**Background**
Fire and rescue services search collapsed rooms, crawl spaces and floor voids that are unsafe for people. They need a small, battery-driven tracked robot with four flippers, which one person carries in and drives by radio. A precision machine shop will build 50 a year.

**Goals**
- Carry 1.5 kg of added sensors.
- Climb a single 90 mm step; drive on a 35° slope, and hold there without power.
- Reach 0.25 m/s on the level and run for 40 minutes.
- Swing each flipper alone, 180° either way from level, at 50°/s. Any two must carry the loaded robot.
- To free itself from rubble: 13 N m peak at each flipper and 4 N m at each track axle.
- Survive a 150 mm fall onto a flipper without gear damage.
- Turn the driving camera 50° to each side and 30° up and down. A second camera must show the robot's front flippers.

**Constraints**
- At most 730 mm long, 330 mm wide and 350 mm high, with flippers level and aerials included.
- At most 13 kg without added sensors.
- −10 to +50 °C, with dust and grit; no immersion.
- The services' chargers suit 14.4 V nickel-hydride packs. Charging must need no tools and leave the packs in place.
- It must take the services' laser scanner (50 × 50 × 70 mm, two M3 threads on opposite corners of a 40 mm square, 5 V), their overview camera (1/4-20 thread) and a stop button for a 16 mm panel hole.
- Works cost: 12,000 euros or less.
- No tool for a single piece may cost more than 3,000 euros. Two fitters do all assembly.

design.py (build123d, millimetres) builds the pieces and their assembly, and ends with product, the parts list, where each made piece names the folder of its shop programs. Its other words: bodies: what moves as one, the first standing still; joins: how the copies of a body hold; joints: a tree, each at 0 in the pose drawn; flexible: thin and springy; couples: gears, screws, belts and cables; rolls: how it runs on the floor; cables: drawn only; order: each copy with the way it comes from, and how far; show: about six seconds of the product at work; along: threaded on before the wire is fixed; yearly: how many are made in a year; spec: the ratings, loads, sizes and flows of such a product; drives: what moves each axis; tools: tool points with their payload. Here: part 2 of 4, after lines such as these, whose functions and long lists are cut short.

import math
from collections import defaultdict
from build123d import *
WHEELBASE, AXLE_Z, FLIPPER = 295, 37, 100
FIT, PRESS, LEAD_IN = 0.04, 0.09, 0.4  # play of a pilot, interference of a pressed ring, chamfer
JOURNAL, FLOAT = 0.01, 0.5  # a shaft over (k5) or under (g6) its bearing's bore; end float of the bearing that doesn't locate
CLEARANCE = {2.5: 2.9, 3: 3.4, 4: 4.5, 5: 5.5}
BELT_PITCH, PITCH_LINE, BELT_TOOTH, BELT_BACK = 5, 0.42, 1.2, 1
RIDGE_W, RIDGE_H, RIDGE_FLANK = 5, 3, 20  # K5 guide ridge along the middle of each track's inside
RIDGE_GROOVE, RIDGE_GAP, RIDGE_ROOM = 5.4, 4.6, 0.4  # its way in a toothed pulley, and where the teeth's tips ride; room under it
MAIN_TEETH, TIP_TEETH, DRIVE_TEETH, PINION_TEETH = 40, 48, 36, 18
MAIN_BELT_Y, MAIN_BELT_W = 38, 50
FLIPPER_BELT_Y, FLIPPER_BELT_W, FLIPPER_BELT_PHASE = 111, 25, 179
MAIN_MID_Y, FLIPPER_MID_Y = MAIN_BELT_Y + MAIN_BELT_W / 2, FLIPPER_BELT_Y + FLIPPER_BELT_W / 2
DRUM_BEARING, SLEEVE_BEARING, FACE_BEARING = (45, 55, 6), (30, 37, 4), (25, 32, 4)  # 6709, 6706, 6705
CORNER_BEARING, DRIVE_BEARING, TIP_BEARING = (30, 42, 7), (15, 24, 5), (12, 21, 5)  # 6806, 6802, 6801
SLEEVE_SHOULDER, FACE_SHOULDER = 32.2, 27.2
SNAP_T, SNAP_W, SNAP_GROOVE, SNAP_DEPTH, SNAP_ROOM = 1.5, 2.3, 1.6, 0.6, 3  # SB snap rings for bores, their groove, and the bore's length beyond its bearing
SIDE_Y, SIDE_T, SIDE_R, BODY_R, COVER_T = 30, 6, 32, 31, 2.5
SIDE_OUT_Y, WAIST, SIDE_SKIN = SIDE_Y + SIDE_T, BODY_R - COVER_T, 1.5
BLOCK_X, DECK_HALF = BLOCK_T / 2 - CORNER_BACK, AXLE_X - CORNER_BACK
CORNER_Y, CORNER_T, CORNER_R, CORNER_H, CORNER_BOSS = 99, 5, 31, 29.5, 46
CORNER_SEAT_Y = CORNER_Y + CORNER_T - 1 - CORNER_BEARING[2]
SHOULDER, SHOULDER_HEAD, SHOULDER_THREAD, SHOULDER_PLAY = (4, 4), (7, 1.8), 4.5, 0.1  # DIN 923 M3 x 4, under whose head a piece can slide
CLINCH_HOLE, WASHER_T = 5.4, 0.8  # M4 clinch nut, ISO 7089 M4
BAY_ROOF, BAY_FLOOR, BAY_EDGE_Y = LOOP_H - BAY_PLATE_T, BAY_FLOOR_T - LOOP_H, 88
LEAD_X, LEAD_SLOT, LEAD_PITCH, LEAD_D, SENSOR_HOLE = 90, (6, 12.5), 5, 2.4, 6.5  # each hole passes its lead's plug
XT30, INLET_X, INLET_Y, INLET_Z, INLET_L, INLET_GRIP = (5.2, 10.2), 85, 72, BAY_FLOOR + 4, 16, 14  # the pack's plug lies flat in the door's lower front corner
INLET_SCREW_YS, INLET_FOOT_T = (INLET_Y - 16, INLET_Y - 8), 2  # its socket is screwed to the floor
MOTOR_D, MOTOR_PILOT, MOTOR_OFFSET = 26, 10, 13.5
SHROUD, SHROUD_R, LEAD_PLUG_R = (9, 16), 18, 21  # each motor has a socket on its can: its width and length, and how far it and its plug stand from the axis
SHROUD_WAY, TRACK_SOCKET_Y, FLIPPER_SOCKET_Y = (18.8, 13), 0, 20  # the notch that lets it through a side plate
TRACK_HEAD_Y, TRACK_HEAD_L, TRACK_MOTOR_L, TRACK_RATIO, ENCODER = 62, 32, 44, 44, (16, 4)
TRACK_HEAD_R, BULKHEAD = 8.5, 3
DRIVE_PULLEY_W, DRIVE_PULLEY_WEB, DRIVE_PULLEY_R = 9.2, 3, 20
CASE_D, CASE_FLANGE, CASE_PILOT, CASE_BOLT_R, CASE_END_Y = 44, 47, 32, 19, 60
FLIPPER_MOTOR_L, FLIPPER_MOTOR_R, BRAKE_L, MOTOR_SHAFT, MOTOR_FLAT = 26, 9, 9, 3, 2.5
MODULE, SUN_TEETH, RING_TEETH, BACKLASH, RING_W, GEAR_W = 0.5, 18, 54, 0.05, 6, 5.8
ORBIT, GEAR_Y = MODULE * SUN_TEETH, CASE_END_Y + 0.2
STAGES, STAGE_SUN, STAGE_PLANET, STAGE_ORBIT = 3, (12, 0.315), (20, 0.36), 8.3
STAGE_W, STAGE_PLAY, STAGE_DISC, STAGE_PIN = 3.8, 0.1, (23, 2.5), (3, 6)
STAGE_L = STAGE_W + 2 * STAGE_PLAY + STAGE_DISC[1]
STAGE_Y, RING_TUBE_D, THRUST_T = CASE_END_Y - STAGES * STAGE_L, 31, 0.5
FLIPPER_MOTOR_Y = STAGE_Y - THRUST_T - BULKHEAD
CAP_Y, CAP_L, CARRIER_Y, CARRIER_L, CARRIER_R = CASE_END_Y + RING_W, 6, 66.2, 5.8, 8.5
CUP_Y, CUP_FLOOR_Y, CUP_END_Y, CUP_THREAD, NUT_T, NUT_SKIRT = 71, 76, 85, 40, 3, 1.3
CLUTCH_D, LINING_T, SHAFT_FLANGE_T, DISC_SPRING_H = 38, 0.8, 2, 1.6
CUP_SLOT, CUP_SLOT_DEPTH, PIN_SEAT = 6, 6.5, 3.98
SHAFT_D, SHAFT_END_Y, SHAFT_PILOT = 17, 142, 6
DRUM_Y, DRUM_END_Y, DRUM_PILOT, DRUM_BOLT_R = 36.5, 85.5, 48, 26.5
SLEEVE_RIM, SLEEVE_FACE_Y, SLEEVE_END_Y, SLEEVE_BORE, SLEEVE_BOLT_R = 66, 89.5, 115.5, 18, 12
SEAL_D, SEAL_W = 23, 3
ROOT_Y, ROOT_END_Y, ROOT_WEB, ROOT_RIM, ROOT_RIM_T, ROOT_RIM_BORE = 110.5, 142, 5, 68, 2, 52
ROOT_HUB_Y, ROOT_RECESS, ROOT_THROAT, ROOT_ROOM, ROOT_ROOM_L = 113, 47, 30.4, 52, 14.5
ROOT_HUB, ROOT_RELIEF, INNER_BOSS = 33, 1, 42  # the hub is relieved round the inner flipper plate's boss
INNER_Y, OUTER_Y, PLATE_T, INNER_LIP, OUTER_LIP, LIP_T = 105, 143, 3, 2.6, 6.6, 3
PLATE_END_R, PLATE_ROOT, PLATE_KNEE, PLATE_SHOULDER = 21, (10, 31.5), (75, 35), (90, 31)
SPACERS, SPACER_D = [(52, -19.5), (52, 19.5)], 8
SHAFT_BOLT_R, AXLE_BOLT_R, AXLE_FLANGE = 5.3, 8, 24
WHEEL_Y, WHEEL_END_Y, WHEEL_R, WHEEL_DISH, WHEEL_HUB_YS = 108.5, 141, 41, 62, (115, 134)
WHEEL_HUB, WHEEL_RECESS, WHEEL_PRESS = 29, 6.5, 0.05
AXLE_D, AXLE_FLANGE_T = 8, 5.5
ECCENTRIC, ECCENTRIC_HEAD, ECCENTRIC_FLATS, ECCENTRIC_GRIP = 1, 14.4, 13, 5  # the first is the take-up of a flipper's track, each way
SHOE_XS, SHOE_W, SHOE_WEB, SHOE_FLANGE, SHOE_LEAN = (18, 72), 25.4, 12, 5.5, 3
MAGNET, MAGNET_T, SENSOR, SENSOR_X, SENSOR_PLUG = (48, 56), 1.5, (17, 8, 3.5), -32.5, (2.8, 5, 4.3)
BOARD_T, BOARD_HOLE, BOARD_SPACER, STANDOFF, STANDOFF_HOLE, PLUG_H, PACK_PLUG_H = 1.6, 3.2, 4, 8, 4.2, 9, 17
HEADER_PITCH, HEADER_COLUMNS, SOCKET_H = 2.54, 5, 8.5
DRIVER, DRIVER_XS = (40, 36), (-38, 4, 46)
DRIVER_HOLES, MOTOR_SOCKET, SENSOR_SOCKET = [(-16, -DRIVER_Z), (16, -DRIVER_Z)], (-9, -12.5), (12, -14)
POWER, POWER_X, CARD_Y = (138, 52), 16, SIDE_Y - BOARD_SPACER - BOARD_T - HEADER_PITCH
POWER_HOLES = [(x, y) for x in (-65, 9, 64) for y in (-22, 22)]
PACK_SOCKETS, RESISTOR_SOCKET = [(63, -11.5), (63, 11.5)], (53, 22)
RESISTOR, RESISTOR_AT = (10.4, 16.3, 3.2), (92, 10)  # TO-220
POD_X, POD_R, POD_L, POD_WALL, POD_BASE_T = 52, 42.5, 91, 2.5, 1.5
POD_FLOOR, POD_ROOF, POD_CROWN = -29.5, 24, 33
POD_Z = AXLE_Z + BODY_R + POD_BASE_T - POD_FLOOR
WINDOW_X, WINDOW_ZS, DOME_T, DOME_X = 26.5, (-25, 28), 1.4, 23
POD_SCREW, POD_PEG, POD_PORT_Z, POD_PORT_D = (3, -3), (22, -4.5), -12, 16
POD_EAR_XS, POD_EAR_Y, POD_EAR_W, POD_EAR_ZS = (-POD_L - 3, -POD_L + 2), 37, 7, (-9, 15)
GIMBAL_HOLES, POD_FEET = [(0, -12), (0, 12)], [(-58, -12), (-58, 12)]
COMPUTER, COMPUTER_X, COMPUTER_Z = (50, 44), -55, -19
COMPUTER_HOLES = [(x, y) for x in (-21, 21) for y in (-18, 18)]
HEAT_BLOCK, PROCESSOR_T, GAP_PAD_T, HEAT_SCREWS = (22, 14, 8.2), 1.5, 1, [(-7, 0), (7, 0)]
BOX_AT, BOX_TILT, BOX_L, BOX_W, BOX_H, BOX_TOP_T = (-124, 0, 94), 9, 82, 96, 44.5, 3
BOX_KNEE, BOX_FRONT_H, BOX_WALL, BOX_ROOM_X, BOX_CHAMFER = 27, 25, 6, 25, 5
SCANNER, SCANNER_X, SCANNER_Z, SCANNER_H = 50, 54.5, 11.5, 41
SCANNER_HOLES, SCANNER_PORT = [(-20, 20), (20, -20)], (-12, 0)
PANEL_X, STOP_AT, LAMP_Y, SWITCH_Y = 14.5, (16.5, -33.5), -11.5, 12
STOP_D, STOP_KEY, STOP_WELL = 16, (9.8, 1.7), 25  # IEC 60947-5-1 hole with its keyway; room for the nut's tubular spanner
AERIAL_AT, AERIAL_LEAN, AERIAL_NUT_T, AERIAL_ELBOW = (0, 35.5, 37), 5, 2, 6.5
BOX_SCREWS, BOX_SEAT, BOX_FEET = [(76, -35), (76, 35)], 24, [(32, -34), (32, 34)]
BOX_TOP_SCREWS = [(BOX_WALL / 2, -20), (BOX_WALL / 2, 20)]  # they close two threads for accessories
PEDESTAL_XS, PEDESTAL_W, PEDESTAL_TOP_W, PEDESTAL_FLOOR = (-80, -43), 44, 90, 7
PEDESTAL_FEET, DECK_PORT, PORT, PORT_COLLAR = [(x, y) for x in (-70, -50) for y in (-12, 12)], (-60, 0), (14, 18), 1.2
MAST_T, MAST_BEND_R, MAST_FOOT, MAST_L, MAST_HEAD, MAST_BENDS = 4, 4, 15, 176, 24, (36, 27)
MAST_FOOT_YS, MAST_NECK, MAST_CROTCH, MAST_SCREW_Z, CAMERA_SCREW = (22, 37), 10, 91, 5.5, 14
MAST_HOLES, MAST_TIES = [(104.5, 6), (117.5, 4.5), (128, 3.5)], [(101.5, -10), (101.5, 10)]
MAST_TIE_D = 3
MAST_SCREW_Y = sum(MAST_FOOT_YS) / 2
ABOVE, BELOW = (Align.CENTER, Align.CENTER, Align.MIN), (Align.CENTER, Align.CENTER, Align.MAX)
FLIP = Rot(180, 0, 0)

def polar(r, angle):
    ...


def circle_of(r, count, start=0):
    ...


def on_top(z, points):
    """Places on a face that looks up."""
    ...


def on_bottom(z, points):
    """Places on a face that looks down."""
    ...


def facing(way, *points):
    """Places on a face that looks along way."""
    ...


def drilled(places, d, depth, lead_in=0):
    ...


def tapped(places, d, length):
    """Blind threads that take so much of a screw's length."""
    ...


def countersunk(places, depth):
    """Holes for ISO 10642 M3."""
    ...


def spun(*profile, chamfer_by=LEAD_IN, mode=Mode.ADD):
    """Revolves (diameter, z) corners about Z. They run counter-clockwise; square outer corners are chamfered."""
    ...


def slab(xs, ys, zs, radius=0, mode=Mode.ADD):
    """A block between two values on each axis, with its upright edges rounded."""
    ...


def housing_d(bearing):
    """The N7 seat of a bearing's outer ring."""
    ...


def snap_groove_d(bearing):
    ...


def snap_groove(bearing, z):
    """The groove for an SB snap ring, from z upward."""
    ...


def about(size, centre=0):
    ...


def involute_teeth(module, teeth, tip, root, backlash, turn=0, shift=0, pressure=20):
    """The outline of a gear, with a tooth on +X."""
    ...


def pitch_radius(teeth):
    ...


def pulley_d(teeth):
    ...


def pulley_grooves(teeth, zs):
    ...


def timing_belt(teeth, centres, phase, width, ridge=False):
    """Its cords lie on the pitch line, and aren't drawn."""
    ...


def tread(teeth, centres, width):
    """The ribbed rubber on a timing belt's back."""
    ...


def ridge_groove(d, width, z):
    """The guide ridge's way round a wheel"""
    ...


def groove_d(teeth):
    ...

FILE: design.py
def make_drive_pulley():
    """Its recess clears the corner plate's boss."""
    d, bore, recess = pulley_d(DRIVE_TEETH), SLEEVE_SHOULDER + FIT, CORNER_BOSS + 2.5
    with BuildPart() as pulley:
        spun((bore, 0), (d, 0), (d, DRIVE_PULLEY_W), (recess, DRIVE_PULLEY_W), (recess, DRIVE_PULLEY_WEB), (bore, DRIVE_PULLEY_WEB))
        pulley_grooves(DRIVE_TEETH, (0, DRIVE_PULLEY_W))
        countersunk(on_top(DRIVE_PULLEY_WEB, circle_of(DRIVE_PULLEY_R, 3, 30)), DRIVE_PULLEY_WEB)
    return pulley.part


# ---------------------------------------------------------------- flipper actuator
CASE_BOLTS, CASE_DOWELS = circle_of(CASE_BOLT_R, 4, 45), circle_of(CASE_BOLT_R, 2)
PLANET_PINS, CARRIER_BOLTS = circle_of(ORBIT, 3), circle_of(CARRIER_R, 3, 60)
STAGE_PINS, FLIPPER_MOTOR_BOLTS = circle_of(STAGE_ORBIT, 3), circle_of(FLIPPER_MOTOR_R, 3)


def make_actuator_case():
    """The main pulley's bearing floats on it; the motor is screwed to its bulkhead, and the ring gear lines its bore."""
    length, journal, seat, motor = CASE_END_Y - SIDE_OUT_Y, DRUM_BEARING[0] - JOURNAL, 1 + DRUM_BEARING[2], FLIPPER_MOTOR_Y - SIDE_OUT_Y
    with BuildPart() as case:
        spun((MOTOR_D + 0.4, 1 - SIDE_T), (CASE_PILOT - FIT, 1 - SIDE_T), (CASE_PILOT - FIT, 0), (CASE_FLANGE, 0), (CASE_FLANGE, 1 - FLOAT), (journal, 1 - FLOAT), (journal, seat + 0.5),
             (CASE_D, seat + 1.5), (CASE_D, length), (RING_TUBE_D, length), (RING_TUBE_D, motor + BULKHEAD), (MOTOR_PILOT, motor + BULKHEAD), (MOTOR_PILOT, motor), (MOTOR_D + 0.4, motor))
        tapped(on_bottom(0, CASE_BOLTS), 3, 6)
        tapped(on_top(length, CASE_BOLTS), 3, 8)
        drilled(on_top(length, CASE_DOWELS), 2.5, 5)
        countersunk(on_top(motor + BULKHEAD, FLIPPER_MOTOR_BOLTS), BULKHEAD)
    return case.part


def make_thrust_washer():
    """Between the first stage's planets and the motor's screws."""
    with BuildPart() as washer:
        with BuildSketch():
            Circle(RING_TUBE_D / 2 - 0.3)
            Circle(MOTOR_PILOT / 2 - 1, mode=Mode.SUBTRACT)
        extrude(amount=THRUST_T)
    return washer.part


RING_TIP, RING_ROOT = MODULE * (RING_TEETH / 2 - 0.8), MODULE * (RING_TEETH / 2 + 1.25)
RING_ZS = (STAGE_Y + STAGE_PLAY - CASE_END_Y, CUP_Y - FACE_BEARING[2] - CASE_END_Y)


def ring_gear_bore():
    return involute_teeth(MODULE, RING_TEETH, RING_ROOT, RING_TIP, -BACKLASH, turn=180 / RING_TEETH)


def make_ring_gear():
    """The ring of all four stages. Its spigot enters the cap, and holds the output bearing against an inward push."""
    (foot, top), tube, spigot = RING_ZS, RING_TUBE_D - FIT, FACE_BEARING[1] - 0.1
    with BuildPart() as ring:
        spun((0, foot), (tube, foot), (tube, 0), (CASE_D, 0), (CASE_D, RING_W), (spigot, RING_W), (spigot, top), (spigot - 2.4, top), (spigot - 2.4, RING_W), (0, RING_W), chamfer_by=0.2)
        extrude(Plane.XY.offset(foot) * ring_gear_bore(), top - foot, dir=(0, 0, 1), mode=Mode.SUBTRACT)
        drilled(on_top(RING_W, CASE_BOLTS), CLEARANCE[3], RING_W)
        drilled(on_top(RING_W, CASE_DOWELS), 2.5, RING_W)
    return ring.part


def spur_teeth(teeth=SUN_TEETH, shift=0, play=0):
    """A wheel's outline, or with play that of the hole in a carrier which takes its teeth."""
    r = MODULE * (teeth / 2 + shift) + 2 * play
    return involute_teeth(MODULE, teeth, r + MODULE, r - 1.25 * MODULE, BACKLASH - 2 * play, shift=shift)


SUN_L, STAGE_SUN_L = STAGE_DISC[1] + GEAR_Y - CASE_END_Y + GEAR_W, STAGE_L - STAGE_PLAY


def make_sun_gear():
    with BuildPart() as sun:
        extrude(spur_teeth(), SUN_L, dir=(0, 0, 1))
    return sun.part


def make_stage_sun():
    with BuildPart() as sun:
        extrude(spur_teeth(*STAGE_SUN), STAGE_SUN_L, dir=(0, 0, 1))
    return sun.part


def motor_shaft_section(play=0):
    with BuildSketch(mode=Mode.PRIVATE) as section:
        Circle(MOTOR_SHAFT / 2 + play)
        split(bisect_by=Plane.YZ.offset(MOTOR_FLAT - MOTOR_SHAFT / 2 + play), keep=Keep.BOTTOM)
    return section.sketch


def make_motor_pinion():
    """The first stage's sun, on the flat of the motor's shaft."""
    with BuildPart() as pinion:
        extrude(spur_teeth(*STAGE_SUN), STAGE_W, dir=(0, 0, 1))
        extrude(motor_shaft_section(FIT / 2), STAGE_W, dir=(0, 0, 1), mode=Mode.SUBTRACT)
    return pinion.part


def stage_carrier(sun):
    """It floats on its planets, and drives the next sun by that wheel's own teeth."""
    d, width = STAGE_DISC
    with BuildPart() as carrier:
        spun((0, 0), (d, 0), (d, width), (0, width), chamfer_by=0.2)
        extrude(spur_teeth(*sun, FIT / 2), width, dir=(0, 0, 1), mode=Mode.SUBTRACT)
        drilled(on_top(width, STAGE_PINS), STAGE_PIN_SEAT, width)
    return carrier.part


def make_stage_carrier():
    return stage_carrier(STAGE_SUN)


def make_sun_carrier():
    return stage_carrier((SUN_TEETH, 0))


PLANET_BORE, STAGE_BORE, STAGE_PIN_SEAT = 4 + FIT, STAGE_PIN[0] + FIT, STAGE_PIN[0] - 0.02


def make_planet_gear():
    with BuildPart() as planet:
        extrude(spur_teeth(), GEAR_W, dir=(0, 0, 1))
        drilled(on_top(GEAR_W, [(0, 0)]), PLANET_BORE, GEAR_W, 0.3)
    return planet.part


def make_stage_planet():
    with BuildPart() as planet:
        extrude(spur_teeth(*STAGE_PLANET), STAGE_W, dir=(0, 0, 1))
        drilled(on_top(STAGE_W, [(0, 0)]), STAGE_BORE, STAGE_W, 0.3)
    return planet.part


def make_actuator_cap():
    outside = housing_d(FACE_BEARING)
    with BuildPart() as cap:
        spun((outside, 0), (CASE_D, 0), (CASE_D, CAP_L), (outside - 2, CAP_L), (outside - 2, CAP_L - 1), (outside, CAP_L - 1))
        drilled(on_top(CAP_L, CASE_BOLTS), CLEARANCE[3], CAP_L)
        drilled(on_top(CAP_L, CASE_DOWELS), 2.5, CAP_L)
    return cap.part


def make_planet_carrier():
    """Its outer end is the actuator's output face. It has no bore: with its sealed bearing and its locked screws it shuts the grease off from the clutch."""
    journal, collar = FACE_BEARING[0] - JOURNAL, CARRIER_L - FACE_BEARING[2] - 1
    with BuildPart() as carrier:
        spun((0, 0), (FACE_SHOULDER, 0), (FACE_SHOULDER, collar), (journal, collar), (journal, CARRIER_L), (0, CARRIER_L))
        drilled(on_top(CARRIER_L, PLANET_PINS), PIN_SEAT, CARRIER_L)
        drilled(on_top(CARRIER_L, CARRIER_BOLTS), 3, CARRIER_L)
    return carrier.part


CUP_RELIEF = 4.5
CUP_PIN_HOLE = 4.03  # a slip fit on the three planet pins, ISO 8734 4 m6, which are pressed into the carrier and drive the cup


def make_clutch_cup():
    floor, length, pilot = CUP_FLOOR_Y - CUP_Y, CUP_END_Y - CUP_Y, FACE_BEARING[0] + FIT
    with BuildPart() as cup:
        spun((pilot, 0), (FACE_SHOULDER, 0), (FACE_SHOULDER, 3), (CASE_D, 3), (CASE_D, length), (CUP_THREAD, length), (CUP_THREAD, floor + CUP_RELIEF),
             (CUP_THREAD + 0.4, floor + CUP_RELIEF), (CUP_THREAD + 0.4, floor), (SHAFT_PILOT, floor), (SHAFT_PILOT, 1), (pilot, 1))
        drilled(on_top(floor, PLANET_PINS), CUP_PIN_HOLE, floor)
        countersunk(on_top(floor, CARRIER_BOLTS), floor)
        slab(about(CUP_SLOT), about(CASE_D + 2), (length - CUP_SLOT_DEPTH, length), mode=Mode.SUBTRACT)
    return cup.part


def make_pressure_plate():
    """Its tabs run in the cup's slots, so that both linings carry torque and none reaches spring or nut."""
    with BuildPart() as plate:
        with BuildSketch():
            Circle(CLUTCH_D / 2)
            Rectangle(CUP_SLOT - 0.4, CASE_D - 0.6)
            Circle(SHAFT_D / 2 + 0.3, mode=Mode.SUBTRACT)
        extrude(amount=LINING_T)
    return plate.part


def make_clutch_nut():
    """M40 x 1, turned by a pin spanner until the clutch slips at 15.5 N m; its skirt centres the disc spring."""
    with BuildPart() as nut:
        spun((SLEEVE_BORE, 0), (36, 0), (36, -NUT_SKIRT), (CUP_THREAD, -NUT_SKIRT), (CUP_THREAD, NUT_T), (SLEEVE_BORE, NUT_T))
        drilled(on_top(NUT_T, circle_of(15, 4)), 3.2, NUT_T)
    return nut.part


SHAFT_Y, SHAFT_BOLTS, SHAFT_PINS = CUP_FLOOR_Y + LINING_T, circle_of(SHAFT_BOLT_R, 3, 180), circle_of(SHAFT_BOLT_R, 3)
SHAFT_PIN_IN = 5.3


def make_flipper_shaft():
    d, length = SHAFT_D - FIT, SHAFT_END_Y - SHAFT_Y
    with BuildPart() as shaft:
        spun((0, -4), (SHAFT_PILOT - FIT, -4), (SHAFT_PILOT - FIT, -0.6), (d, -0.6), (d, 0), (CLUTCH_D, 0), (CLUTCH_D, SHAFT_FLANGE_T), (d, SHAFT_FLANGE_T), (d, length), (0, length))
        tapped(on_top(length, SHAFT_BOLTS), 4, 8)
        drilled(on_top(length, SHAFT_PINS), 3, SHAFT_PIN_IN)
    return shaft.part


# ---------------------------------------------------------------- pulleys and belts
DRUM_BOLTS, SLEEVE_BOLTS = circle_of(DRUM_BOLT_R, 6), circle_of(SLEEVE_BOLT_R, 4, 45)


def make_main_pulley():
    d, length, seat = pulley_d(MAIN_TEETH), DRUM_END_Y - DRUM_Y, SIDE_OUT_Y + 1 + DRUM_BEARING[2] - DRUM_Y
    with BuildPart() as drum:
        spun((housing_d(DRUM_BEARING), 0), (d, 0), (d, length), (DRUM_PILOT, length), (DRUM_PILOT, length - 11.5), (DRUM_PILOT + 4, length - 13.5),
             (DRUM_PILOT + 4, seat), (housing_d(DRUM_BEARING), seat))
        ridge_groove(groove_d(MAIN_TEETH), RIDGE_GROOVE, MAIN_MID_Y - DRUM_Y)
        pulley_grooves(MAIN_TEETH, (0, length))
        tapped(on_top(length, DRUM_BOLTS), 3, 6)
    return drum.part


def make_pulley_sleeve():
    """Closes the main pulley, and carries its turn through the corner plate to the root pulley, which clamps the two bearings' inner rings."""
    journal, face, shoulder, length = SLEEVE_BEARING[0] - JOURNAL, SLEEVE_FACE_Y - DRUM_END_Y, CORNER_SEAT_Y - DRUM_END_Y, SLEEVE_END_Y - DRUM_END_Y - 0.2
    with BuildPart() as sleeve:
        spun((45, -1.5), (DRUM_PILOT - FIT, -1.5), (DRUM_PILOT - FIT, 0), (59.4, 0), (59.4, face - 1.2), (SLEEVE_RIM, face - 1.2), (SLEEVE_RIM, face),
             (SLEEVE_SHOULDER, face), (SLEEVE_SHOULDER, shoulder), (journal, shoulder), (journal, length), (SLEEVE_BORE, length),
             (SLEEVE_BORE, SEAL_W), (SEAL_D, SEAL_W), (SEAL_D, 0), (45, 0))
        countersunk(on_top(face, DRUM_BOLTS), face)
        drilled(on_top(face, circle_of(DRIVE_PULLEY_R, 3, 30)), 3, face)
        tapped(on_top(length, SLEEVE_BOLTS), 3, 7)
    return sleeve.part


def make_bearing_spacer():
    width = INNER_Y + 1 - CORNER_SEAT_Y - CORNER_BEARING[2]
    with BuildPart() as spacer:
        spun((SLEEVE_BEARING[0] + 0.1, 0), (SLEEVE_SHOULDER + 0.2, 0), (SLEEVE_SHOULDER + 0.2, width), (SLEEVE_BEARING[0] + 0.1, width), chamfer_by=0.2)
    return spacer.part


def make_root_pulley():
    d, length, web, relief = pulley_d(MAIN_TEETH), ROOT_END_Y - ROOT_Y, SLEEVE_END_Y - ROOT_Y, ROOT_HUB_Y + ROOT_RELIEF - ROOT_Y
    pilot, floor, outside, seat = SLEEVE_BEARING[0] + FIT, web + ROOT_WEB, housing_d(FACE_BEARING), length - FACE_BEARING[2] - 1
    with BuildPart() as pulley:
        spun((pilot, ROOT_HUB_Y - ROOT_Y), (ROOT_RECESS, ROOT_HUB_Y - ROOT_Y), (ROOT_RECESS, -ROOT_RIM_T), (ROOT_RIM_BORE + PRESS, -ROOT_RIM_T), (ROOT_RIM_BORE + PRESS, 0),
             (d, 0), (d, length), (outside, length), (outside, seat), (ROOT_THROAT, seat), (ROOT_THROAT, floor), (SLEEVE_BORE, floor), (SLEEVE_BORE, web), (pilot, web))
        spun((ROOT_HUB, 0), (ROOT_RECESS, 0), (ROOT_RECESS, relief), (ROOT_HUB, relief), chamfer_by=0, mode=Mode.SUBTRACT)
        drilled([Pos(0, 0, floor + ROOT_ROOM_L)], ROOT_ROOM, ROOT_ROOM_L)  # saves weight
        ridge_groove(groove_d(MAIN_TEETH), RIDGE_GROOVE, FLIPPER_MID_Y - ROOT_Y)
        pulley_grooves(MAIN_TEETH, (-ROOT_RIM_T, length))
        drilled(on_top(floor, SLEEVE_BOLTS), CLEARANCE[3], ROOT_WEB)
    return pulley.part


def make_root_flange():
    with BuildPart() as flange:
        spun((ROOT_RIM_BORE, 0), (ROOT_RIM, 0), (ROOT_RIM, ROOT_RIM_T), (ROOT_RIM_BORE, ROOT_RIM_T))
    return flange.part


TIP_TURN = math.degrees(math.atan2(ECCENTRIC, FLIPPER))  # the tip wheel's eccentric stands at the middle of its travel
MAIN_LOOP, FLIPPER_LOOP = ((MAIN_TEETH, MAIN_TEETH), WHEELBASE), ((MAIN_TEETH, TIP_TEETH), math.hypot(FLIPPER, ECCENTRIC))


def make_main_timing_belt():
    return timing_belt(*MAIN_LOOP, 180, MAIN_BELT_W, ridge=True)


def make_flipper_timing_belt():
    return timing_belt(*FLIPPER_LOOP, FLIPPER_BELT_PHASE - TIP_TURN, FLIPPER_BELT_W, ridge=True)


def make_main_belt():
    """The tread, vulcanised onto a corded timing belt that takes the pull."""
    return tread(*MAIN_LOOP, MAIN_BELT_W)


def make_flipper_belt():
    """The tread, vulcanised onto a corded timing belt that takes the pull."""
    return tread(*FLIPPER_LOOP, FLIPPER_BELT_W)


# ---------------------------------------------------------------- flipper: X from the pivot to the tip
def flipper_plan(root_r):
    """Both plates' outline."""
    side = [polar(root_r, 88), PLATE_ROOT, PLATE_KNEE, (PLATE_KNEE[0], PLATE_SHOULDER[1] + 0.5), PLATE_SHOULDER, (FLIPPER, PLATE_END_R)]
    with BuildSketch(mode=Mode.PRIVATE) as plan:
        with BuildLine():
            Polyline(*side)
            Polyline(*[(x, -y) for x, y in side])
            CenterArc((0, 0), root_r, 88, 184)
            CenterArc((FLIPPER, 0), PLATE_END_R, -90, 180)
        make_face()
        fillet([v for v in vertices() if any((v - Vector(x, s * y)).center().length < 0.01 for x, y in (side[0], side[3], side[5]) for s in (-1, 1))], 2.2)
    return plan.sketch


def flipper_lips(root_r):
    """The lips hold the shoe between them, and keep stones out."""
    (x0, y0), (x1, y1) = PLATE_ROOT, PLATE_KNEE
    with BuildSketch(mode=Mode.PRIVATE) as lips:
        Polygon((x0, y0 - LIP_T), (x1 - 3.5, y1 - LIP_T), (x1, y1 - 1), (x1, y1), (x0, y0), align=None)
        mirror(about=Plane.XZ)
        Circle(root_r + 0.6, mode=Mode.SUBTRACT)
    return lips.sketch


AXLE_BOLTS = circle_of(AXLE_BOLT_R, 6, 30)

def make_inner_flipper_plate():
    """Its bearing lies between a lip and a snap ring."""
    outside, top = SLEEVE_BEARING[1], 1 + SLEEVE_BEARING[2] + SNAP_ROOM
    with BuildPart() as plate:
        extrude(flipper_plan(CORNER_R - 1), PLATE_T, dir=(0, 0, 1))
        extrude(Plane.XY.offset(PLATE_T) * flipper_lips(ROOT_RIM / 2), INNER_LIP, dir=(0, 0, 1))
        Cylinder(INNER_BOSS / 2, top, align=ABOVE)
        drilled(on_top(top, [(0, 0)]), housing_d(SLEEVE_BEARING), SNAP_ROOM + SLEEVE_BEARING[2], LEAD_IN)
        snap_groove(SLEEVE_BEARING, top - SNAP_ROOM)
        drilled(on_top(top, [(0, 0)]), outside - 2, top)
        spun((MAGNET[0], 0), (MAGNET[1], 0), (MAGNET[1], MAGNET_T), (MAGNET[0], MAGNET_T), chamfer_by=0, mode=Mode.SUBTRACT)
        drilled(on_top(PLATE_T, [(FLIPPER, 0)]), 6, 1.5)  # centres the tip axle
        countersunk(on_bottom(0, SPACERS + [(FLIPPER + x, y) for x, y in AXLE_BOLTS]), PLATE_T)
    return plate.part


def make_outer_flipper_plate():
    """The shaft locates it; its boss slides in the root pulley's bearing."""
    journal, boss = FACE_BEARING[0] - JOURNAL, ROOT_END_Y - 1 - FACE_BEARING[2] - OUTER_Y
    shoulder = boss + FACE_BEARING[2] + FLOAT
    with BuildPart() as plate:
        extrude(flipper_plan(PLATE_END_R), PLATE_T, dir=(0, 0, 1))
        extrude(flipper_lips(pulley_d(MAIN_TEETH) / 2), OUTER_LIP, dir=(0, 0, -1))
        spun((0, boss), (journal - 2 * LEAD_IN, boss), (journal, boss + LEAD_IN), (journal, shoulder), (FACE_SHOULDER, shoulder),
             (FACE_SHOULDER, 0), (0, 0), chamfer_by=0)
        drilled(on_bottom(boss, [(0, 0)]), SHAFT_D, SHAFT_END_Y - OUTER_Y - boss, LEAD_IN)
        drilled(on_top(PLATE_T, SHAFT_BOLTS), CLEARANCE[4], PLATE_T - boss)
        drilled(on_bottom(SHAFT_END_Y - OUTER_Y, SHAFT_PINS), 3.05, 3)  # three pins carry the torque
        drilled(on_top(PLATE_T, SPACERS), CLEARANCE[3], PLATE_T)
        drilled(on_top(PLATE_T, [(FLIPPER, 0)]), CLEARANCE[5], PLATE_T)
    return plate.part


FLIPPER_GAP = OUTER_Y - INNER_Y - PLATE_T


def make_flipper_spacer():
    with BuildPart() as spacer:
        spun((0, 0), (SPACER_D, 0), (SPACER_D, FLIPPER_GAP), (0, FLIPPER_GAP))
        tapped(on_bottom(0, [(0, 0)]) + on_top(FLIPPER_GAP, [(0, 0)]), 3, 7)
    return spacer.part


SHOE_R = pitch_radius(MAIN_TEETH) - PITCH_LINE - BELT_TOOTH - 0.2  # its faces, from the pivot
SHOE_GROOVE = RIDGE_H + RIDGE_ROOM - BELT_TOOTH


def shoe_face(x, depth=0):
    """A point of the shoe's upper face, or so deep under it."""
    return x, (SHOE_R - depth) / math.cos(math.radians(SHOE_LEAN)) + x * math.tan(math.radians(SHOE_LEAN))


def make_flipper_shoe():
    """Backs both runs of the belt where a step's edge bears on them, and guides their ridge"""
    (x0, x1), (web0, web1) = SHOE_XS, about(SHOE_WEB, SPACERS[0][0])
    with BuildPart() as shoe:
        with BuildSketch():
            side = [shoe_face(web1, SHOE_FLANGE), shoe_face(x1 - 4, SHOE_FLANGE), shoe_face(x1, 3), shoe_face(x1, 1), shoe_face(x1 - 4),
                    shoe_face(x0 + 4), shoe_face(x0, 1), shoe_face(x0, 3), shoe_face(x0 + 4, SHOE_FLANGE), shoe_face(web0, SHOE_FLANGE)]
            Polygon(*side, *[(x, -y) for x, y in side[::-1]], align=None)
            fillet([v for v in vertices() if web0 - 0.01 < v.X < web1 + 0.01], 5.5)
        extrude(amount=SHOE_W)
        with BuildSketch(Plane.XY.offset((SHOE_W - RIDGE_GAP) / 2)):
            Polygon(shoe_face(0, SHOE_GROOVE), shoe_face(FLIPPER, SHOE_GROOVE), shoe_face(FLIPPER, -1), shoe_face(0, -1), align=None)
            mirror(about=Plane.XZ)
        extrude(amount=RIDGE_GAP, mode=Mode.SUBTRACT)
        drilled(on_top(SHOE_W, SPACERS), SPACER_D + 0.1, SHOE_W)
    return shoe.part


def make_tip_axle():
    journal = AXLE_D - FIT
    with BuildPart() as axle:
        spun((0, -1.2), (6 - FIT, -1.2), (6 - FIT, 0), (AXLE_FLANGE, 0), (AXLE_FLANGE, AXLE_FLANGE_T), (journal, AXLE_FLANGE_T), (journal, FLIPPER_GAP - 0.3), (0, FLIPPER_GAP - 0.3))
        drilled(on_bottom(0, AXLE_BOLTS), 3, AXLE_FLANGE_T)
        tapped(on_top(FLIPPER_GAP - 0.3, [(0, 0)]), 5, 7)
    return axle.part


ECCENTRIC_Y = INNER_Y + PLATE_T + AXLE_FLANGE_T


def make_tip_eccentric():
    """Carries the tip wheel. A thin spanner turns it on the axle to tension the belt, and the axle's screw clamps it"""
    journal, head, length = TIP_BEARING[0] - JOURNAL, WHEEL_HUB_YS[1] - ECCENTRIC_Y, OUTER_Y - ECCENTRIC_Y
    with BuildPart() as sleeve:
        spun((0, 0), (journal, 0), (journal, head), (ECCENTRIC_HEAD, head), (ECCENTRIC_HEAD, length), (0, length), chamfer_by=0.2)
        for s in (-1, 1):
            slab(about(2, s * (ECCENTRIC_FLATS / 2 + 1)), about(ECCENTRIC_HEAD), (length - ECCENTRIC_GRIP, length), mode=Mode.SUBTRACT)
        drilled(on_top(length, [(0, -ECCENTRIC)]), AXLE_D, length)
    return sleeve.part


def tip_ring(width):
    """A ring on the eccentric, against the bearings' inner rings."""
    with BuildPart() as ring:
        spun((TIP_BEARING[0] + 0.1, 0), (ECCENTRIC_HEAD, 0), (ECCENTRIC_HEAD, width), (TIP_BEARING[0] + 0.1, width), chamfer_by=0)
    return ring.part


def make_tip_collar():
    """Between the axle's flange and the inner bearing, with 0.2 of end play"""
    return tip_ring(WHEEL_HUB_YS[0] - ECCENTRIC_Y - 0.2)


def make_tip_spacer():
    """Between the two bearings"""
    return tip_ring(WHEEL_HUB_YS[1] - WHEEL_HUB_YS[0] - 2 * TIP_BEARING[2])


WHEEL_TRACK_D = round(2 * (pitch_radius(TIP_TEETH) - PITCH_LINE - BELT_TOOTH), 1)
WHEEL_GROOVE = about(FLIPPER_BELT_W + 0.8, FLIPPER_MID_Y - WHEEL_Y)


def make_tip_wheel():
    """An idler: the belt's teeth ride on its plain track between two rims."""
    width, (hub0, hub1), (rim0, rim1), d = WHEEL_END_Y - WHEEL_Y, (y - WHEEL_Y for y in WHEEL_HUB_YS), WHEEL_GROOVE, 2 * WHEEL_R
    outside, seat = TIP_BEARING[1] - WHEEL_PRESS, TIP_BEARING[2]
    with BuildPart() as wheel:
        spun((WHEEL_DISH + 4, 0), (d - 2, 0), (d, 1), (d, rim0), (WHEEL_TRACK_D, rim0), (WHEEL_TRACK_D, rim1), (d, rim1), (d, width - 3), (d - 6, width),
             (WHEEL_DISH + 4, width), (WHEEL_DISH, hub1), (outside, hub1), (outside, hub1 - seat), (outside - 2, hub1 - seat), (outside - 2, hub0 + seat),
             (outside, hub0 + seat), (outside, hub0), (WHEEL_DISH, hub0), chamfer_by=0)
        fillet([e for e in wheel.edges().filter_by(GeomType.CIRCLE) if e.radius > WHEEL_DISH / 2 and e.arc_center.Z > width - 3.1], 2.5)
        ridge_groove(groove_d(TIP_TEETH), RIDGE_GAP, FLIPPER_MID_Y - WHEEL_Y)
        drilled(on_top(hub1, [(0, 0)]) + on_bottom(hub0, [(0, 0)]), outside, seat, LEAD_IN)
        for z0, z1 in ((hub0, hub0 + WHEEL_RECESS), (hub1 - WHEEL_RECESS, hub1)):
            spun((WHEEL_HUB, z0), (WHEEL_DISH - 2, z0), (WHEEL_DISH - 2, z1), (WHEEL_HUB, z1), chamfer_by=0, mode=Mode.SUBTRACT)
    return wheel.part


# ---------------------------------------------------------------- camera pod
def pod_body(wall):
    """The pod's outside, or with a wall the room in it: a flat-topped barrel that ends in a ball with a low crown."""
    r, roof, crown, rear = POD_R - wall, POD_ROOF - wall, POD_CROWN - wall, wall - POD_L
    with BuildPart(mode=Mode.PRIVATE) as body:
        with BuildSketch():
            with BuildLine():
                Polyline((r, 0), (rear, 0), (rear, r), (0, r))
                RadiusArc((0, r), (r, 0), r)
            make_face()
            fillet(vertices().group_by(Axis.X)[0].sort_by(Axis.Y)[-1], 4 - wall)
        revolve(axis=Axis.X)
        slab((rear - 1, r + 1), about(2 * r + 2), (POD_FLOOR + wall, roof), mode=Mode.INTERSECT)
        with BuildSketch(Plane.XZ):
            Circle(r)
            with Locations((0, roof)):
                Rectangle(r, crown - roof, align=(Align.MIN, Align.MIN), mode=Mode.INTERSECT)
            fillet(vertices().group_by(Axis.Y)[-1].sort_by(Axis.X)[-1], 8 - wall)
        revolve(axis=Axis.Z)
    return body.part


def pod_shell(keep):
    with BuildPart(mode=Mode.PRIVATE) as shell:
        add(pod_body(0))
        add(pod_body(POD_WALL), mode=Mode.SUBTRACT)
        slab((WINDOW_X, POD_R + 1), about(2 * POD_R), WINDOW_ZS, mode=Mode.SUBTRACT)
        split(bisect_by=Plane.XY, keep=keep)
    return shell.part


POD_SEAT = POD_R - 1.6
POD_SCREWS = facing((0, -1, 0), (POD_SCREW[0], -POD_SEAT, POD_SCREW[1])) + facing((0, 1, 0), (POD_SCREW[0], POD_SEAT, POD_SCREW[1]))
POD_PEGS = facing((-1, 0, 0), *[(-POD_L, s * POD_PEG[0], POD_PEG[1]) for s in (-1, 1)])


def make_pod_top():
    """Two pegs hook into the lower shell's rear wall, and the side screws keep them there."""
    with BuildPart() as top:
        add(pod_shell(Keep.TOP))
        for s in (-1, 1):  # ears toward the sensor box
            slab(POD_EAR_XS, about(POD_EAR_W, s * POD_EAR_Y), (0, POD_EAR_ZS[1]), 1)
        for s in (-1, 1):  # lugs that reach into the lower shell
            slab(about(9, POD_SCREW[0]), about(7, s * (POD_R - 8)), (-7, 8))
            slab(about(9, POD_SCREW[0]), about(3.6, s * (POD_R - 3.8)), (0, 8))
            slab((POD_WALL - POD_L + 0.2, 8 - POD_L), about(8, s * POD_PEG[0]), (-8, 8))
            slab((1 - POD_L, 8 - POD_L), about(8, s * POD_PEG[0]), (0, 8))
        with Locations(*[at * Pos(0, 0, -0.5) for at in POD_PEGS]):
            Cylinder(2, POD_WALL, align=BELOW)
        drilled(POD_SCREWS, 1.7, 11)
    return top.part


def make_pod_bottom():
    floor = POD_FLOOR + POD_WALL
    with BuildPart() as bottom:
        add(pod_shell(Keep.BOTTOM))
        for s in (-1, 1):
            slab(about(9, POD_SCREW[0]), about(2.7, s * (POD_R - 3.15)), (-7, 0))  # pads under the side screws
            slab(POD_EAR_XS, about(POD_EAR_W, s * POD_EAR_Y), (POD_EAR_ZS[0], 0), 1)  # ears toward the sensor box
        with Locations(*on_top(floor, [(COMPUTER_X + x, y) for x, y in COMPUTER_HOLES])):
            Cylinder(3, COMPUTER_Z - floor, align=ABOVE)
        with Locations(*on_top(floor, POD_FEET)):
            Cylinder(4.2, 4.5, align=ABOVE)
        drilled(on_top(COMPUTER_Z, [(COMPUTER_X + x, y) for x, y in COMPUTER_HOLES]), 1.7, 7)
        drilled(on_bottom(POD_FLOOR, POD_FEET), 4, 7)
        drilled(on_bottom(POD_FLOOR, GIMBAL_HOLES), CLEARANCE[3], POD_WALL)
        slab(about(HEAT_BLOCK[0] + 0.6, COMPUTER_X), about(HEAT_BLOCK[1] + 0.6), (POD_FLOOR, floor), 2, Mode.SUBTRACT)
        drilled(facing((-1, 0, 0), (-POD_L, 0, POD_PORT_Z)), POD_PORT_D, POD_WALL)
        drilled(POD_PEGS, 4.4, POD_WALL)
        drilled(POD_SCREWS, 2.5, 3)
        drilled([at * FLIP for at in POD_SCREWS], 4.6, 3)
    return bottom.part


def make_heat_block():
    """Reaches up through the pod's floor, and leads the processor's heat into the deck"""
    with BuildPart() as block:
        slab(about(HEAT_BLOCK[0]), about(HEAT_BLOCK[1]), (0, HEAT_BLOCK[2]), 2)
        tapped(on_bottom(0, HEAT_SCREWS), 3, 4)
    return block.part


DOME_R, DOME_ZS = POD_R - POD_WALL - 0.1, (WINDOW_ZS[0] - 1.5, WINDOW_ZS[1] + 1.5)


def make_dome():
    with BuildPart() as dome:
        Sphere(DOME_R, rotation=(0, 0, 180))
        Sphere(DOME_R - DOME_T, rotation=(0, 0, 180), mode=Mode.SUBTRACT)
        slab((DOME_X, POD_R), about(2 * POD_R), DOME_ZS, mode=Mode.INTERSECT)
    return dome.part


# ---------------------------------------------------------------- sensor box and mast
BOX = Pos(BOX_AT) * Rot(0, -BOX_TILT, 0)
DECK = Pos(0, 0, AXLE_Z + BODY_R)
BOX_FOOT_SEAT = -6


def make_sensor_box():
    with BuildPart() as box:
        with BuildSketch():
            Rectangle(BOX_L, BOX_W, align=(Align.MIN, Align.CENTER))
            chamfer(vertices().group_by(Axis.X)[-1], BOX_CHAMFER)
            fillet(vertices(), 3)
        extrude(amount=BOX_H)
        with BuildSketch(Plane.XZ):
            Polygon((BOX_KNEE, BOX_H), (BOX_L, BOX_FRONT_H), (BOX_L, BOX_H), align=None)
        extrude(amount=BOX_W, both=True, mode=Mode.SUBTRACT)
        slab((SCANNER_X - SCANNER / 2 - 1, BOX_L + 10), about(SCANNER + 1), (SCANNER_Z, BOX_H), 4.2, Mode.SUBTRACT)
        slab((BOX_WALL, BOX_ROOM_X), about(BOX_W - 2 * BOX_TOP_T), (0, BOX_H - BOX_TOP_T), 5.5, Mode.SUBTRACT)
        slab((BOX_ROOM_X - 12, BOX_L - 3), about(SCANNER), (0, SCANNER_Z - 3), 5.5, Mode.SUBTRACT)
        for s in (-1, 1):  # save weight
            slab((38, 70), about(16, s * 37), (0, BOX_FRONT_H), 5.5, Mode.SUBTRACT)
        slab(about(13.4, PANEL_X), about(19.6, SWITCH_Y), (BOX_H - BOX_TOP_T, BOX_H), 1.1, Mode.SUBTRACT)
        drilled(on_bottom(0, [STOP_AT]), STOP_WELL, BOX_H - BOX_TOP_T)
        drilled(on_top(BOX_H, [STOP_AT]), STOP_D + 0.2, BOX_TOP_T)
        slab((STOP_AT[0] - STOP_KEY[0], STOP_AT[0]), about(STOP_KEY[1], STOP_AT[1]), (BOX_H - BOX_TOP_T, BOX_H), 0.8, Mode.SUBTRACT)
        drilled(on_top(BOX_H, [(PANEL_X, LAMP_Y)]), 5.1, BOX_TOP_T)
        drilled(on_top(SCANNER_Z, [(SCANNER_X + x, y) for x, y in SCANNER_HOLES]), CLEARANCE[3], 3)
        drilled(on_top(SCANNER_Z, [(SCANNER_X + SCANNER_PORT[0], SCANNER_PORT[1])]), 12, 3)
        drilled(on_top(BOX_H, BOX_SCREWS), 6, BOX_H - BOX_SEAT)
        drilled(on_top(BOX_H, BOX_SCREWS), CLEARANCE[3], BOX_H)
        tapped(on_bottom(0, BOX_FEET) + on_top(BOX_H, BOX_TOP_SCREWS), 3, 6)
        drilled(facing((-1, 0, 0), (0, -MAST_SCREW_Y, MAST_SCREW_Z), (0, MAST_SCREW_Y, MAST_SCREW_Z)), 4, BOX_WALL)
        drilled(facing((-1, 0, 0), AERIAL_AT), 6.5, BOX_WALL)  # SMA socket
    return box.part


def make_pedestal():
    """It stands on z = 0, the deck."""
    top = DECK.inverse() * BOX
    (x0, x1), port_z = PEDESTAL_XS, POD_Z + POD_PORT_Z - DECK.position.Z
    with BuildPart() as pedestal:
        for foot, head, z, mode in (((x0, x1, PEDESTAL_W), (1, BOX_L - 1, PEDESTAL_TOP_W), 0, Mode.ADD),
                                    ((x0 - 2, x1 - 4, PEDESTAL_W - 2), (7, BOX_L - 10, 56), PEDESTAL_FLOOR, Mode.SUBTRACT)):
            for plane, (a, b, width) in ((Plane.XY.offset(z), foot), (Plane(top), head)):
                with BuildSketch(plane):
                    with Locations(((a + b) / 2, 0)):
                        RectangleRounded(b - a, width, 3)
            loft(ruled=True, mode=mode)
        slab(about(PORT[0] + 2 * PORT_COLLAR, DECK_PORT[0]), about(PORT[1] + 2 * PORT_COLLAR), (-COVER_T - 0.5, 0), 4 + PORT_COLLAR)  # lines the deck's hole for the cables
        slab(about(PORT[0], DECK_PORT[0]), about(PORT[1]), (-COVER_T - 1, PEDESTAL_FLOOR + 1), 4, Mode.SUBTRACT)
        drilled(facing((1, 0, 0), (x1 + 2, 0, port_z)), POD_PORT_D, 16)
        drilled(on_bottom(0, PEDESTAL_FEET), 4, PEDESTAL_FLOOR + 1)
        drilled([top * at for at in on_top(0, BOX_SCREWS)], 4, 8)
        drilled([top * at for at in on_top(0, BOX_FEET)], CLEARANCE[3], -BOX_FOOT_SEAT)
        drilled([top * at for at in on_top(BOX_FOOT_SEAT, BOX_FEET)], 6.5, 25)
    return pedestal.part


def mast_plan():
    """The mast's straight length between its bends."""
    inner, outer = MAST_FOOT_YS
    with BuildSketch(mode=Mode.PRIVATE) as plan:
        with BuildLine():
            Polyline((MAST_CROTCH, 1.5), (2, inner), (0, inner), (0, outer), (2, outer), (88, 17))
            RadiusArc((88, 17), (152, MAST_NECK), -300)
            Line((152, MAST_NECK), (MAST_L, MAST_NECK))
            mirror(about=Plane.XZ)
            Line((MAST_L, MAST_NECK), (MAST_L, -MAST_NECK))
            ThreePointArc((MAST_CROTCH, 1.5), (MAST_CROTCH + 1.2, 0), (MAST_CROTCH, -1.5))
        make_face()
        for x, d in MAST_HOLES:
            with Locations((x, 0)):
                Circle(d / 2, mode=Mode.SUBTRACT)
    return plan.sketch


def past_bend(x, angle):
    """The front face of the mast where a bend that starts at x has turned by angle."""
    return Pos(x, 0, MAST_T + MAST_BEND_R) * Rot(0, -angle, 0) * Pos(0, 0, -MAST_T - MAST_BEND_R)


MAST_FOOT_AT, MAST_HEAD_AT = past_bend(0, -MAST_BENDS[0]), past_bend(MAST_L, MAST_BENDS[1])


def make_mast():
    """Its front face lies on z = 0; feet and head are bent to the rear."""
    inner, outer = MAST_FOOT_YS
    with BuildPart() as mast:
        extrude(mast_plan(), MAST_T, dir=(0, 0, 1))
        for end, angle, tab, length in ((0, -MAST_BENDS[0], MAST_FOOT_AT, -MAST_FOOT), (MAST_L, MAST_BENDS[1], MAST_HEAD_AT, MAST_HEAD)):
            strips = [(-MAST_SCREW_Y, outer - inner), (MAST_SCREW_Y, outer - inner)] if end == 0 else [(0, 2 * MAST_NECK)]
            for y, width in strips:
                with BuildSketch(Plane.YZ.offset(end)):
                    with Locations((y, MAST_T / 2)):
                        Rectangle(width, MAST_T)
                revolve(axis=Axis((end, 0, MAST_T + MAST_BEND_R), (0, -angle, 0)), revolution_arc=abs(angle))
                with BuildSketch(Plane(tab)):
                    with Locations((length / 2, y)):
                        Rectangle(abs(length), width)
                extrude(amount=MAST_T)
        drilled([MAST_FOOT_AT * at for at in on_top(MAST_T, [(MAST_SCREW_Z - MAST_FOOT, y) for y in (-MAST_SCREW_Y, MAST_SCREW_Y)])], CLEARANCE[4], MAST_T)
        drilled([MAST_HEAD_AT * Pos(CAMERA_SCREW, 0, MAST_T)], 6.6, MAST_T)  # 1/4-20 camera screw
        drilled(on_top(MAST_T, MAST_TIES), MAST_TIE_D, MAST_T)
    return mast.part


# ---------------------------------------------------------------- boards
def bare_board(size, holes, d):
    with BuildPart() as board:
        slab(about(size[0]), about(size[1]), (0, BOARD_T))
        drilled(on_top(BOARD_T, holes), d, BOARD_T)
    return board.part


def make_driver_board():
    return bare_board(DRIVER, DRIVER_HOLES, STANDOFF_HOLE)


def make_power_board():
    with BuildPart() as board:
        add(bare_board(POWER, POWER_HOLES, BOARD_HOLE))
        drilled(on_top(BOARD_T, [(x, pin) for x, y in PACK_SOCKETS for pin in about(LEAD_PITCH, y)]), 1.8, BOARD_T)  # XT30 pins
    return board.part


# ---------------------------------------------------------------- bought parts
def make_screw(standard, d, length):
    """Socket screws: ISO 4762 cap, ISO 7380 button, ISO 10642 countersunk, ISO 4026 set screw."""
    with BuildPart() as screw:
        if standard == "ISO10642":
            top, head = 0, [(d, -0.62 * d), (2.24 * d, 0)]
        elif standard == "ISO4026":
            top, head = 0, [(d, 0)]
        elif standard == "ISO7380":
            top, head = 0.55 * d, [(d, 0), (1.9 * d, 0), (1.9 * d, 0.08 * d), (1.5 * d, 0.36 * d), (0.8 * d, 0.55 * d)]
        else:
            across = {2.2: 4.2, 2.5: 4.5, 3: 5.5, 4: 7}[d]
            top = d if standard == "ISO4762" else 1.8
            head = [(d, 0), (across, 0), (across, 0.9 * top), (across - 0.2 * top, top)]
        spun((0, -length), (0.78 * d, -length), (d, 0.11 * d - length), *head, (0, top), chamfer_by=0)
        with BuildSketch(Plane.XY.offset(top)):
            RegularPolygon((0.25 if standard == "ISO4026" else 0.33) * d, 6, major_radius=False)
        extrude(amount=-0.4 * d, mode=Mode.SUBTRACT)
    return screw.part


def make_shoulder_screw():
    """DIN 923 M3 x 4; its shoulder stands on z = 0."""
    d, neck = SHOULDER[0] - 0.02, SHOULDER[1] + SHOULDER_PLAY
    top = neck + SHOULDER_HEAD[1]
    with BuildPart() as screw:
        spun((0, -SHOULDER_THREAD), (3, -SHOULDER_THREAD), (3, 0), (d, 0), (d, neck), (SHOULDER_HEAD[0], neck), (SHOULDER_HEAD[0], top), (0, top), chamfer_by=0)
        slab(about(0.8), about(SHOULDER_HEAD[0]), (top - 0.9, top), mode=Mode.SUBTRACT)
    return screw.part


def make_snap_ring(bearing):
    """SB, as it sits in its groove."""
    outside = snap_groove_d(bearing)
    with BuildPart() as ring:
        spun((outside - 2 * SNAP_W, 0), (outside, 0), (outside, SNAP_T), (outside - 2 * SNAP_W, SNAP_T), chamfer_by=0)
        slab((0, outside), about(6), (0, SNAP_T), mode=Mode.SUBTRACT)
    return ring.part


def make_dowel(d, length):
    with BuildPart() as dowel:
        spun((0, 0), (d, 0), (d, length), (0, length), chamfer_by=0.1 * d)
    return dowel.part


def make_ring(bore, outside, width, chamfer_by=0):
    with BuildPart() as ring:
        spun((bore, 0), (outside, 0), (outside, width), (bore, width), chamfer_by=chamfer_by)
    return ring.part


def make_bearing_ring(size, inner):
    """The balls and seals are drawn as part of the outer ring"""
    bore, outside, width = size
    race = round(bore + 0.325 * (outside - bore), 1)
    return make_ring(bore, race, width, 0.3) if inner else make_ring(race + 0.1, outside, width, 0.3)


def make_disc_spring():
    with BuildPart() as spring:
        spun((18.3, DISC_SPRING_H - 1.25), (35.5, 0), (35.5, 1.25), (18.3, DISC_SPRING_H), chamfer_by=0)
    return spring.part


def make_lip_seal():
    with BuildPart() as seal:
        spun((SHAFT_D - FIT, 0), (SHAFT_D + 1.5, 0), (SHAFT_D + 2, 2), (SEAL_D - 2, 2), (SEAL_D - 2, 0), (SEAL_D, 0), (SEAL_D, SEAL_W), (SHAFT_D + 1, SEAL_W), (SHAFT_D - FIT, 0.8), chamfer_by=0)
    return seal.part


def make_block(size, radius=0.5):
    with BuildPart() as block:
        slab(about(size[0]), about(size[1]), (0, size[2]), radius)
    return block.part


def make_plug(poles):
    """A keyed plug in its upright socket, at 2 mm pitch: JST PUD with two rows, or JST PH with one."""
    length, width = (poles + 2, 8) if poles > 4 else (2 * poles + 2, 4.5)
    with BuildPart() as plug:
        slab(about(length), about(width), (0, PLUG_H - 2.5))
        slab(about(length - 1.5), about(width - 1.5), (0, PLUG_H))
        slab(about(2.5), (0, width / 2), (0, PLUG_H - 1))
    return plug.part


def xt30_section(grip=0):
    """The outline of an XT30 plug, or less its grip that of the socket: two cut corners key it."""
    with BuildSketch(mode=Mode.PRIVATE) as section:
        Rectangle(*[size - grip for size in XT30])
        chamfer(vertices().group_by(Axis.Y)[-1], 1.5)
    return section.sketch


def make_xt30(length):
    with BuildPart() as plug:
        extrude(xt30_section(), length)
    return plug.part


def make_battery_socket():
    """Its foot lies on the bay's floor, on -Y."""
    floor, width = BAY_FLOOR - INLET_Z, XT30[1] + 2.4
    with BuildPart() as socket:
        slab(about(width), (floor, -floor), (0, INLET_L))
        slab(about(width), (floor, floor + INLET_FOOT_T), (INLET_SCREW_YS[0] - INLET_Y - 4, 0))
        extrude(out(INLET_L) * Rot(0, 0, 90) * xt30_section(FIT), 7, dir=(0, 0, -1), mode=Mode.SUBTRACT)
        drilled(facing((0, -1, 0), *[(0, floor, y - INLET_Y) for y in INLET_SCREW_YS]), 3.2, INLET_FOOT_T)
    return socket.part


def make_card_socket():
    with BuildPart() as socket:
        Box(HEADER_COLUMNS * HEADER_PITCH, 2 * HEADER_PITCH, SOCKET_H, align=ABOVE)
        with Locations((0, 0, SOCKET_H)), GridLocations(HEADER_PITCH, HEADER_PITCH, HEADER_COLUMNS, 2):
            Box(0.64, 0.64, 6.5, align=BELOW, mode=Mode.SUBTRACT)
    return socket.part


def make_card_header():
    """Its pins point along Y, over the card's edge; their bent tails are drawn as a block"""
    with BuildPart() as header:
        slab(about(HEADER_COLUMNS * HEADER_PITCH), (-HEADER_PITCH, 0), (0, 2 * HEADER_PITCH))
        slab(about((HEADER_COLUMNS - 1) * HEADER_PITCH + 0.64), (-7, -HEADER_PITCH), (0, 4.1))
        with Locations(Pos(0, 0, HEADER_PITCH) * Rot(-90, 0, 0)), GridLocations(HEADER_PITCH, HEADER_PITCH, HEADER_COLUMNS, 2):
            Box(0.64, 0.64, 6, align=ABOVE)
    return header.part


def make_board_spacer():
    """Its knurled shank is pressed into the card from behind."""
    with BuildPart() as spacer:
        spun((3, -BOARD_SPACER), (5.6, -BOARD_SPACER), (5.6, 0), (STANDOFF_HOLE + FIT, 0), (STANDOFF_HOLE + FIT, 1.5), (3, 1.5), chamfer_by=0)
    return spacer.part


def make_clinch_nut():
    with BuildPart() as nut:
        spun((4, -0.9), (CLINCH_HOLE, -0.9), (CLINCH_HOLE, 0), (7.9, 0), (7.9, 2), (4, 2), chamfer_by=0)
    return nut.part


def make_nut(bore, flats, height):
    with BuildPart() as nut:
        with BuildSketch():
            RegularPolygon(flats / 2, 6, major_radius=False)
            Circle(bore / 2, mode=Mode.SUBTRACT)
        extrude(amount=height)
    return nut.part


def make_brake_resistor():
    """Its screw hole lies at the origin, and its leads end in a sleeve on -Y."""
    width, length, height = RESISTOR
    with BuildPart() as resistor:
        slab(about(width), (3.2 - length, 3.2), (0, height), 0.5)
        slab(about(7), (-3 - length, 3.2 - length), (0.6, height))
        drilled(on_top(height, [(0, 0)]), 3.2, height)
    return resistor.part


def make_angle_sensor():
    """Its chip lies 2 outside the magnet ring's rim, and its JST SH plug in line with the cross block's bore."""
    with BuildPart() as sensor:
        slab(about(SENSOR[0], SENSOR_X), about(SENSOR[1]), (0, SENSOR[2]), 1.5)
        slab(about(SENSOR_PLUG[0], BLOCK_X), about(SENSOR_PLUG[1]), (-SENSOR_PLUG[2], 0))
    return sensor.part


def make_track_gearhead():
    """Its mounting face lies on z = 0."""
    with BuildPart() as head:
        spun((22, -TRACK_HEAD_L), (MOTOR_D, -TRACK_HEAD_L), (MOTOR_D, 0), (MOTOR_PILOT - FIT, 0), (MOTOR_PILOT - FIT, 2), (7.05, 2), (7.05, -7), (22, -7), chamfer_by=0.2)
        drilled(on_top(0, circle_of(TRACK_HEAD_R, 3, 30)), 2.5, 6.5)
    return head.part


def make_track_gearhead_output():
    """The planet carriers and the 6 mm shaft with its flat."""
    with BuildPart() as output:
        spun((6.5, 0.2 - TRACK_HEAD_L), (21, 0.2 - TRACK_HEAD_L), (21, -7.1), (7, -7.1), (7, 4), (0, 4), (0, 7 - TRACK_HEAD_L), (6.5, 7 - TRACK_HEAD_L), chamfer_by=0.2)
        spun((0, 4), (5.98, 4), (5.98, 14.5), (0, 14.5), chamfer_by=0.2)
        slab((2.48, 6), about(6), (4, 14.5), mode=Mode.SUBTRACT)
    return output.part


def motor_can(length, socket_z):
    """A stator behind its face on z = 0, with the keyed socket of its lead on -X."""
    spun((3.05, -length), (MOTOR_D, -length), (MOTOR_D, 0), (3.05, 0), (3.05, -2.5), (13, -2.5), (13, 2.5 - length), (3.05, 2.5 - length), chamfer_by=0.2)
    slab((-SHROUD_R, -10), about(SHROUD[0]), about(SHROUD[1], socket_z))
    slab((-SHROUD_R, -MOTOR_D / 2 - 0.5), about(SHROUD[0] - 1.6), about(SHROUD[1] - 1.6, socket_z), mode=Mode.SUBTRACT)
    slab((-SHROUD_R, -MOTOR_D / 2 - 0.5), (0, SHROUD[0]), about(2.7, socket_z), mode=Mode.SUBTRACT)


def make_track_stator():
    with BuildPart() as stator:
        motor_can(TRACK_MOTOR_L, TRACK_SOCKET_Y - TRACK_HEAD_Y + TRACK_HEAD_L)
    return stator.part


def make_flipper_stator():
    with BuildPart() as stator:
        motor_can(FLIPPER_MOTOR_L, FLIPPER_SOCKET_Y - FLIPPER_MOTOR_Y)
        spun((3.05, 0), (MOTOR_PILOT - FIT, 0), (MOTOR_PILOT - FIT, 2), (3.05, 2), chamfer_by=0)
        drilled(on_top(0, FLIPPER_MOTOR_BOLTS), 3, 4)
    return stator.part

def make_motor_lead_plug():
    """About the motor's axis."""
    with BuildPart() as plug:
        slab((-LEAD_PLUG_R, -MOTOR_D / 2 - 0.5), about(SHROUD[0] - 1.6 + FIT), about(SHROUD[1] - 1.6 + FIT))
        slab((-LEAD_PLUG_R, -MOTOR_D / 2 - 0.5), (0, SHROUD[0] / 2), about(2.5))
        slab((-LEAD_PLUG_R, 1.5 - LEAD_PLUG_R), about(SHROUD[0]), about(SHROUD[1]))
    return plug.part


def motor_rotor(length, tail, shaft):
    """Magnet and shaft."""
    spun((0, -length - tail), (MOTOR_SHAFT, -length - tail), (MOTOR_SHAFT, 2.6 - length), (12.4, 2.6 - length), (12.4, -2.6), (MOTOR_SHAFT, -2.6), (MOTOR_SHAFT, shaft), (0, shaft), chamfer_by=0)


def make_track_rotor():
    """With the gearhead's first sun wheel."""
    with BuildPart() as rotor:
        motor_rotor(TRACK_MOTOR_L, BRAKE_L + ENCODER[1] - 2, 1)
        spun((0, 1), (6, 1), (6, 6), (0, 6), chamfer_by=0)
    return rotor.part


def make_flipper_rotor():
    """Its shaft ends in a flat."""
    shoulder = STAGE_Y + STAGE_PLAY - FLIPPER_MOTOR_Y
    with BuildPart() as rotor:
        motor_rotor(FLIPPER_MOTOR_L, BRAKE_L - 2, shoulder)
        extrude(Plane.XY.offset(shoulder) * motor_shaft_section(), STAGE_W - 0.4, dir=(0, 0, 1))
    return rotor.part


def make_motor_tail(d, length, end=1.5):
    """An encoder or a brake on the motor's rear shaft; the shaft runs through one that has no end wall."""
    with BuildPart() as tail:
        Cylinder(d / 2, length, align=BELOW)
        drilled(on_top(0, [(0, 0)]), 3.2, length - end)
    return tail.part
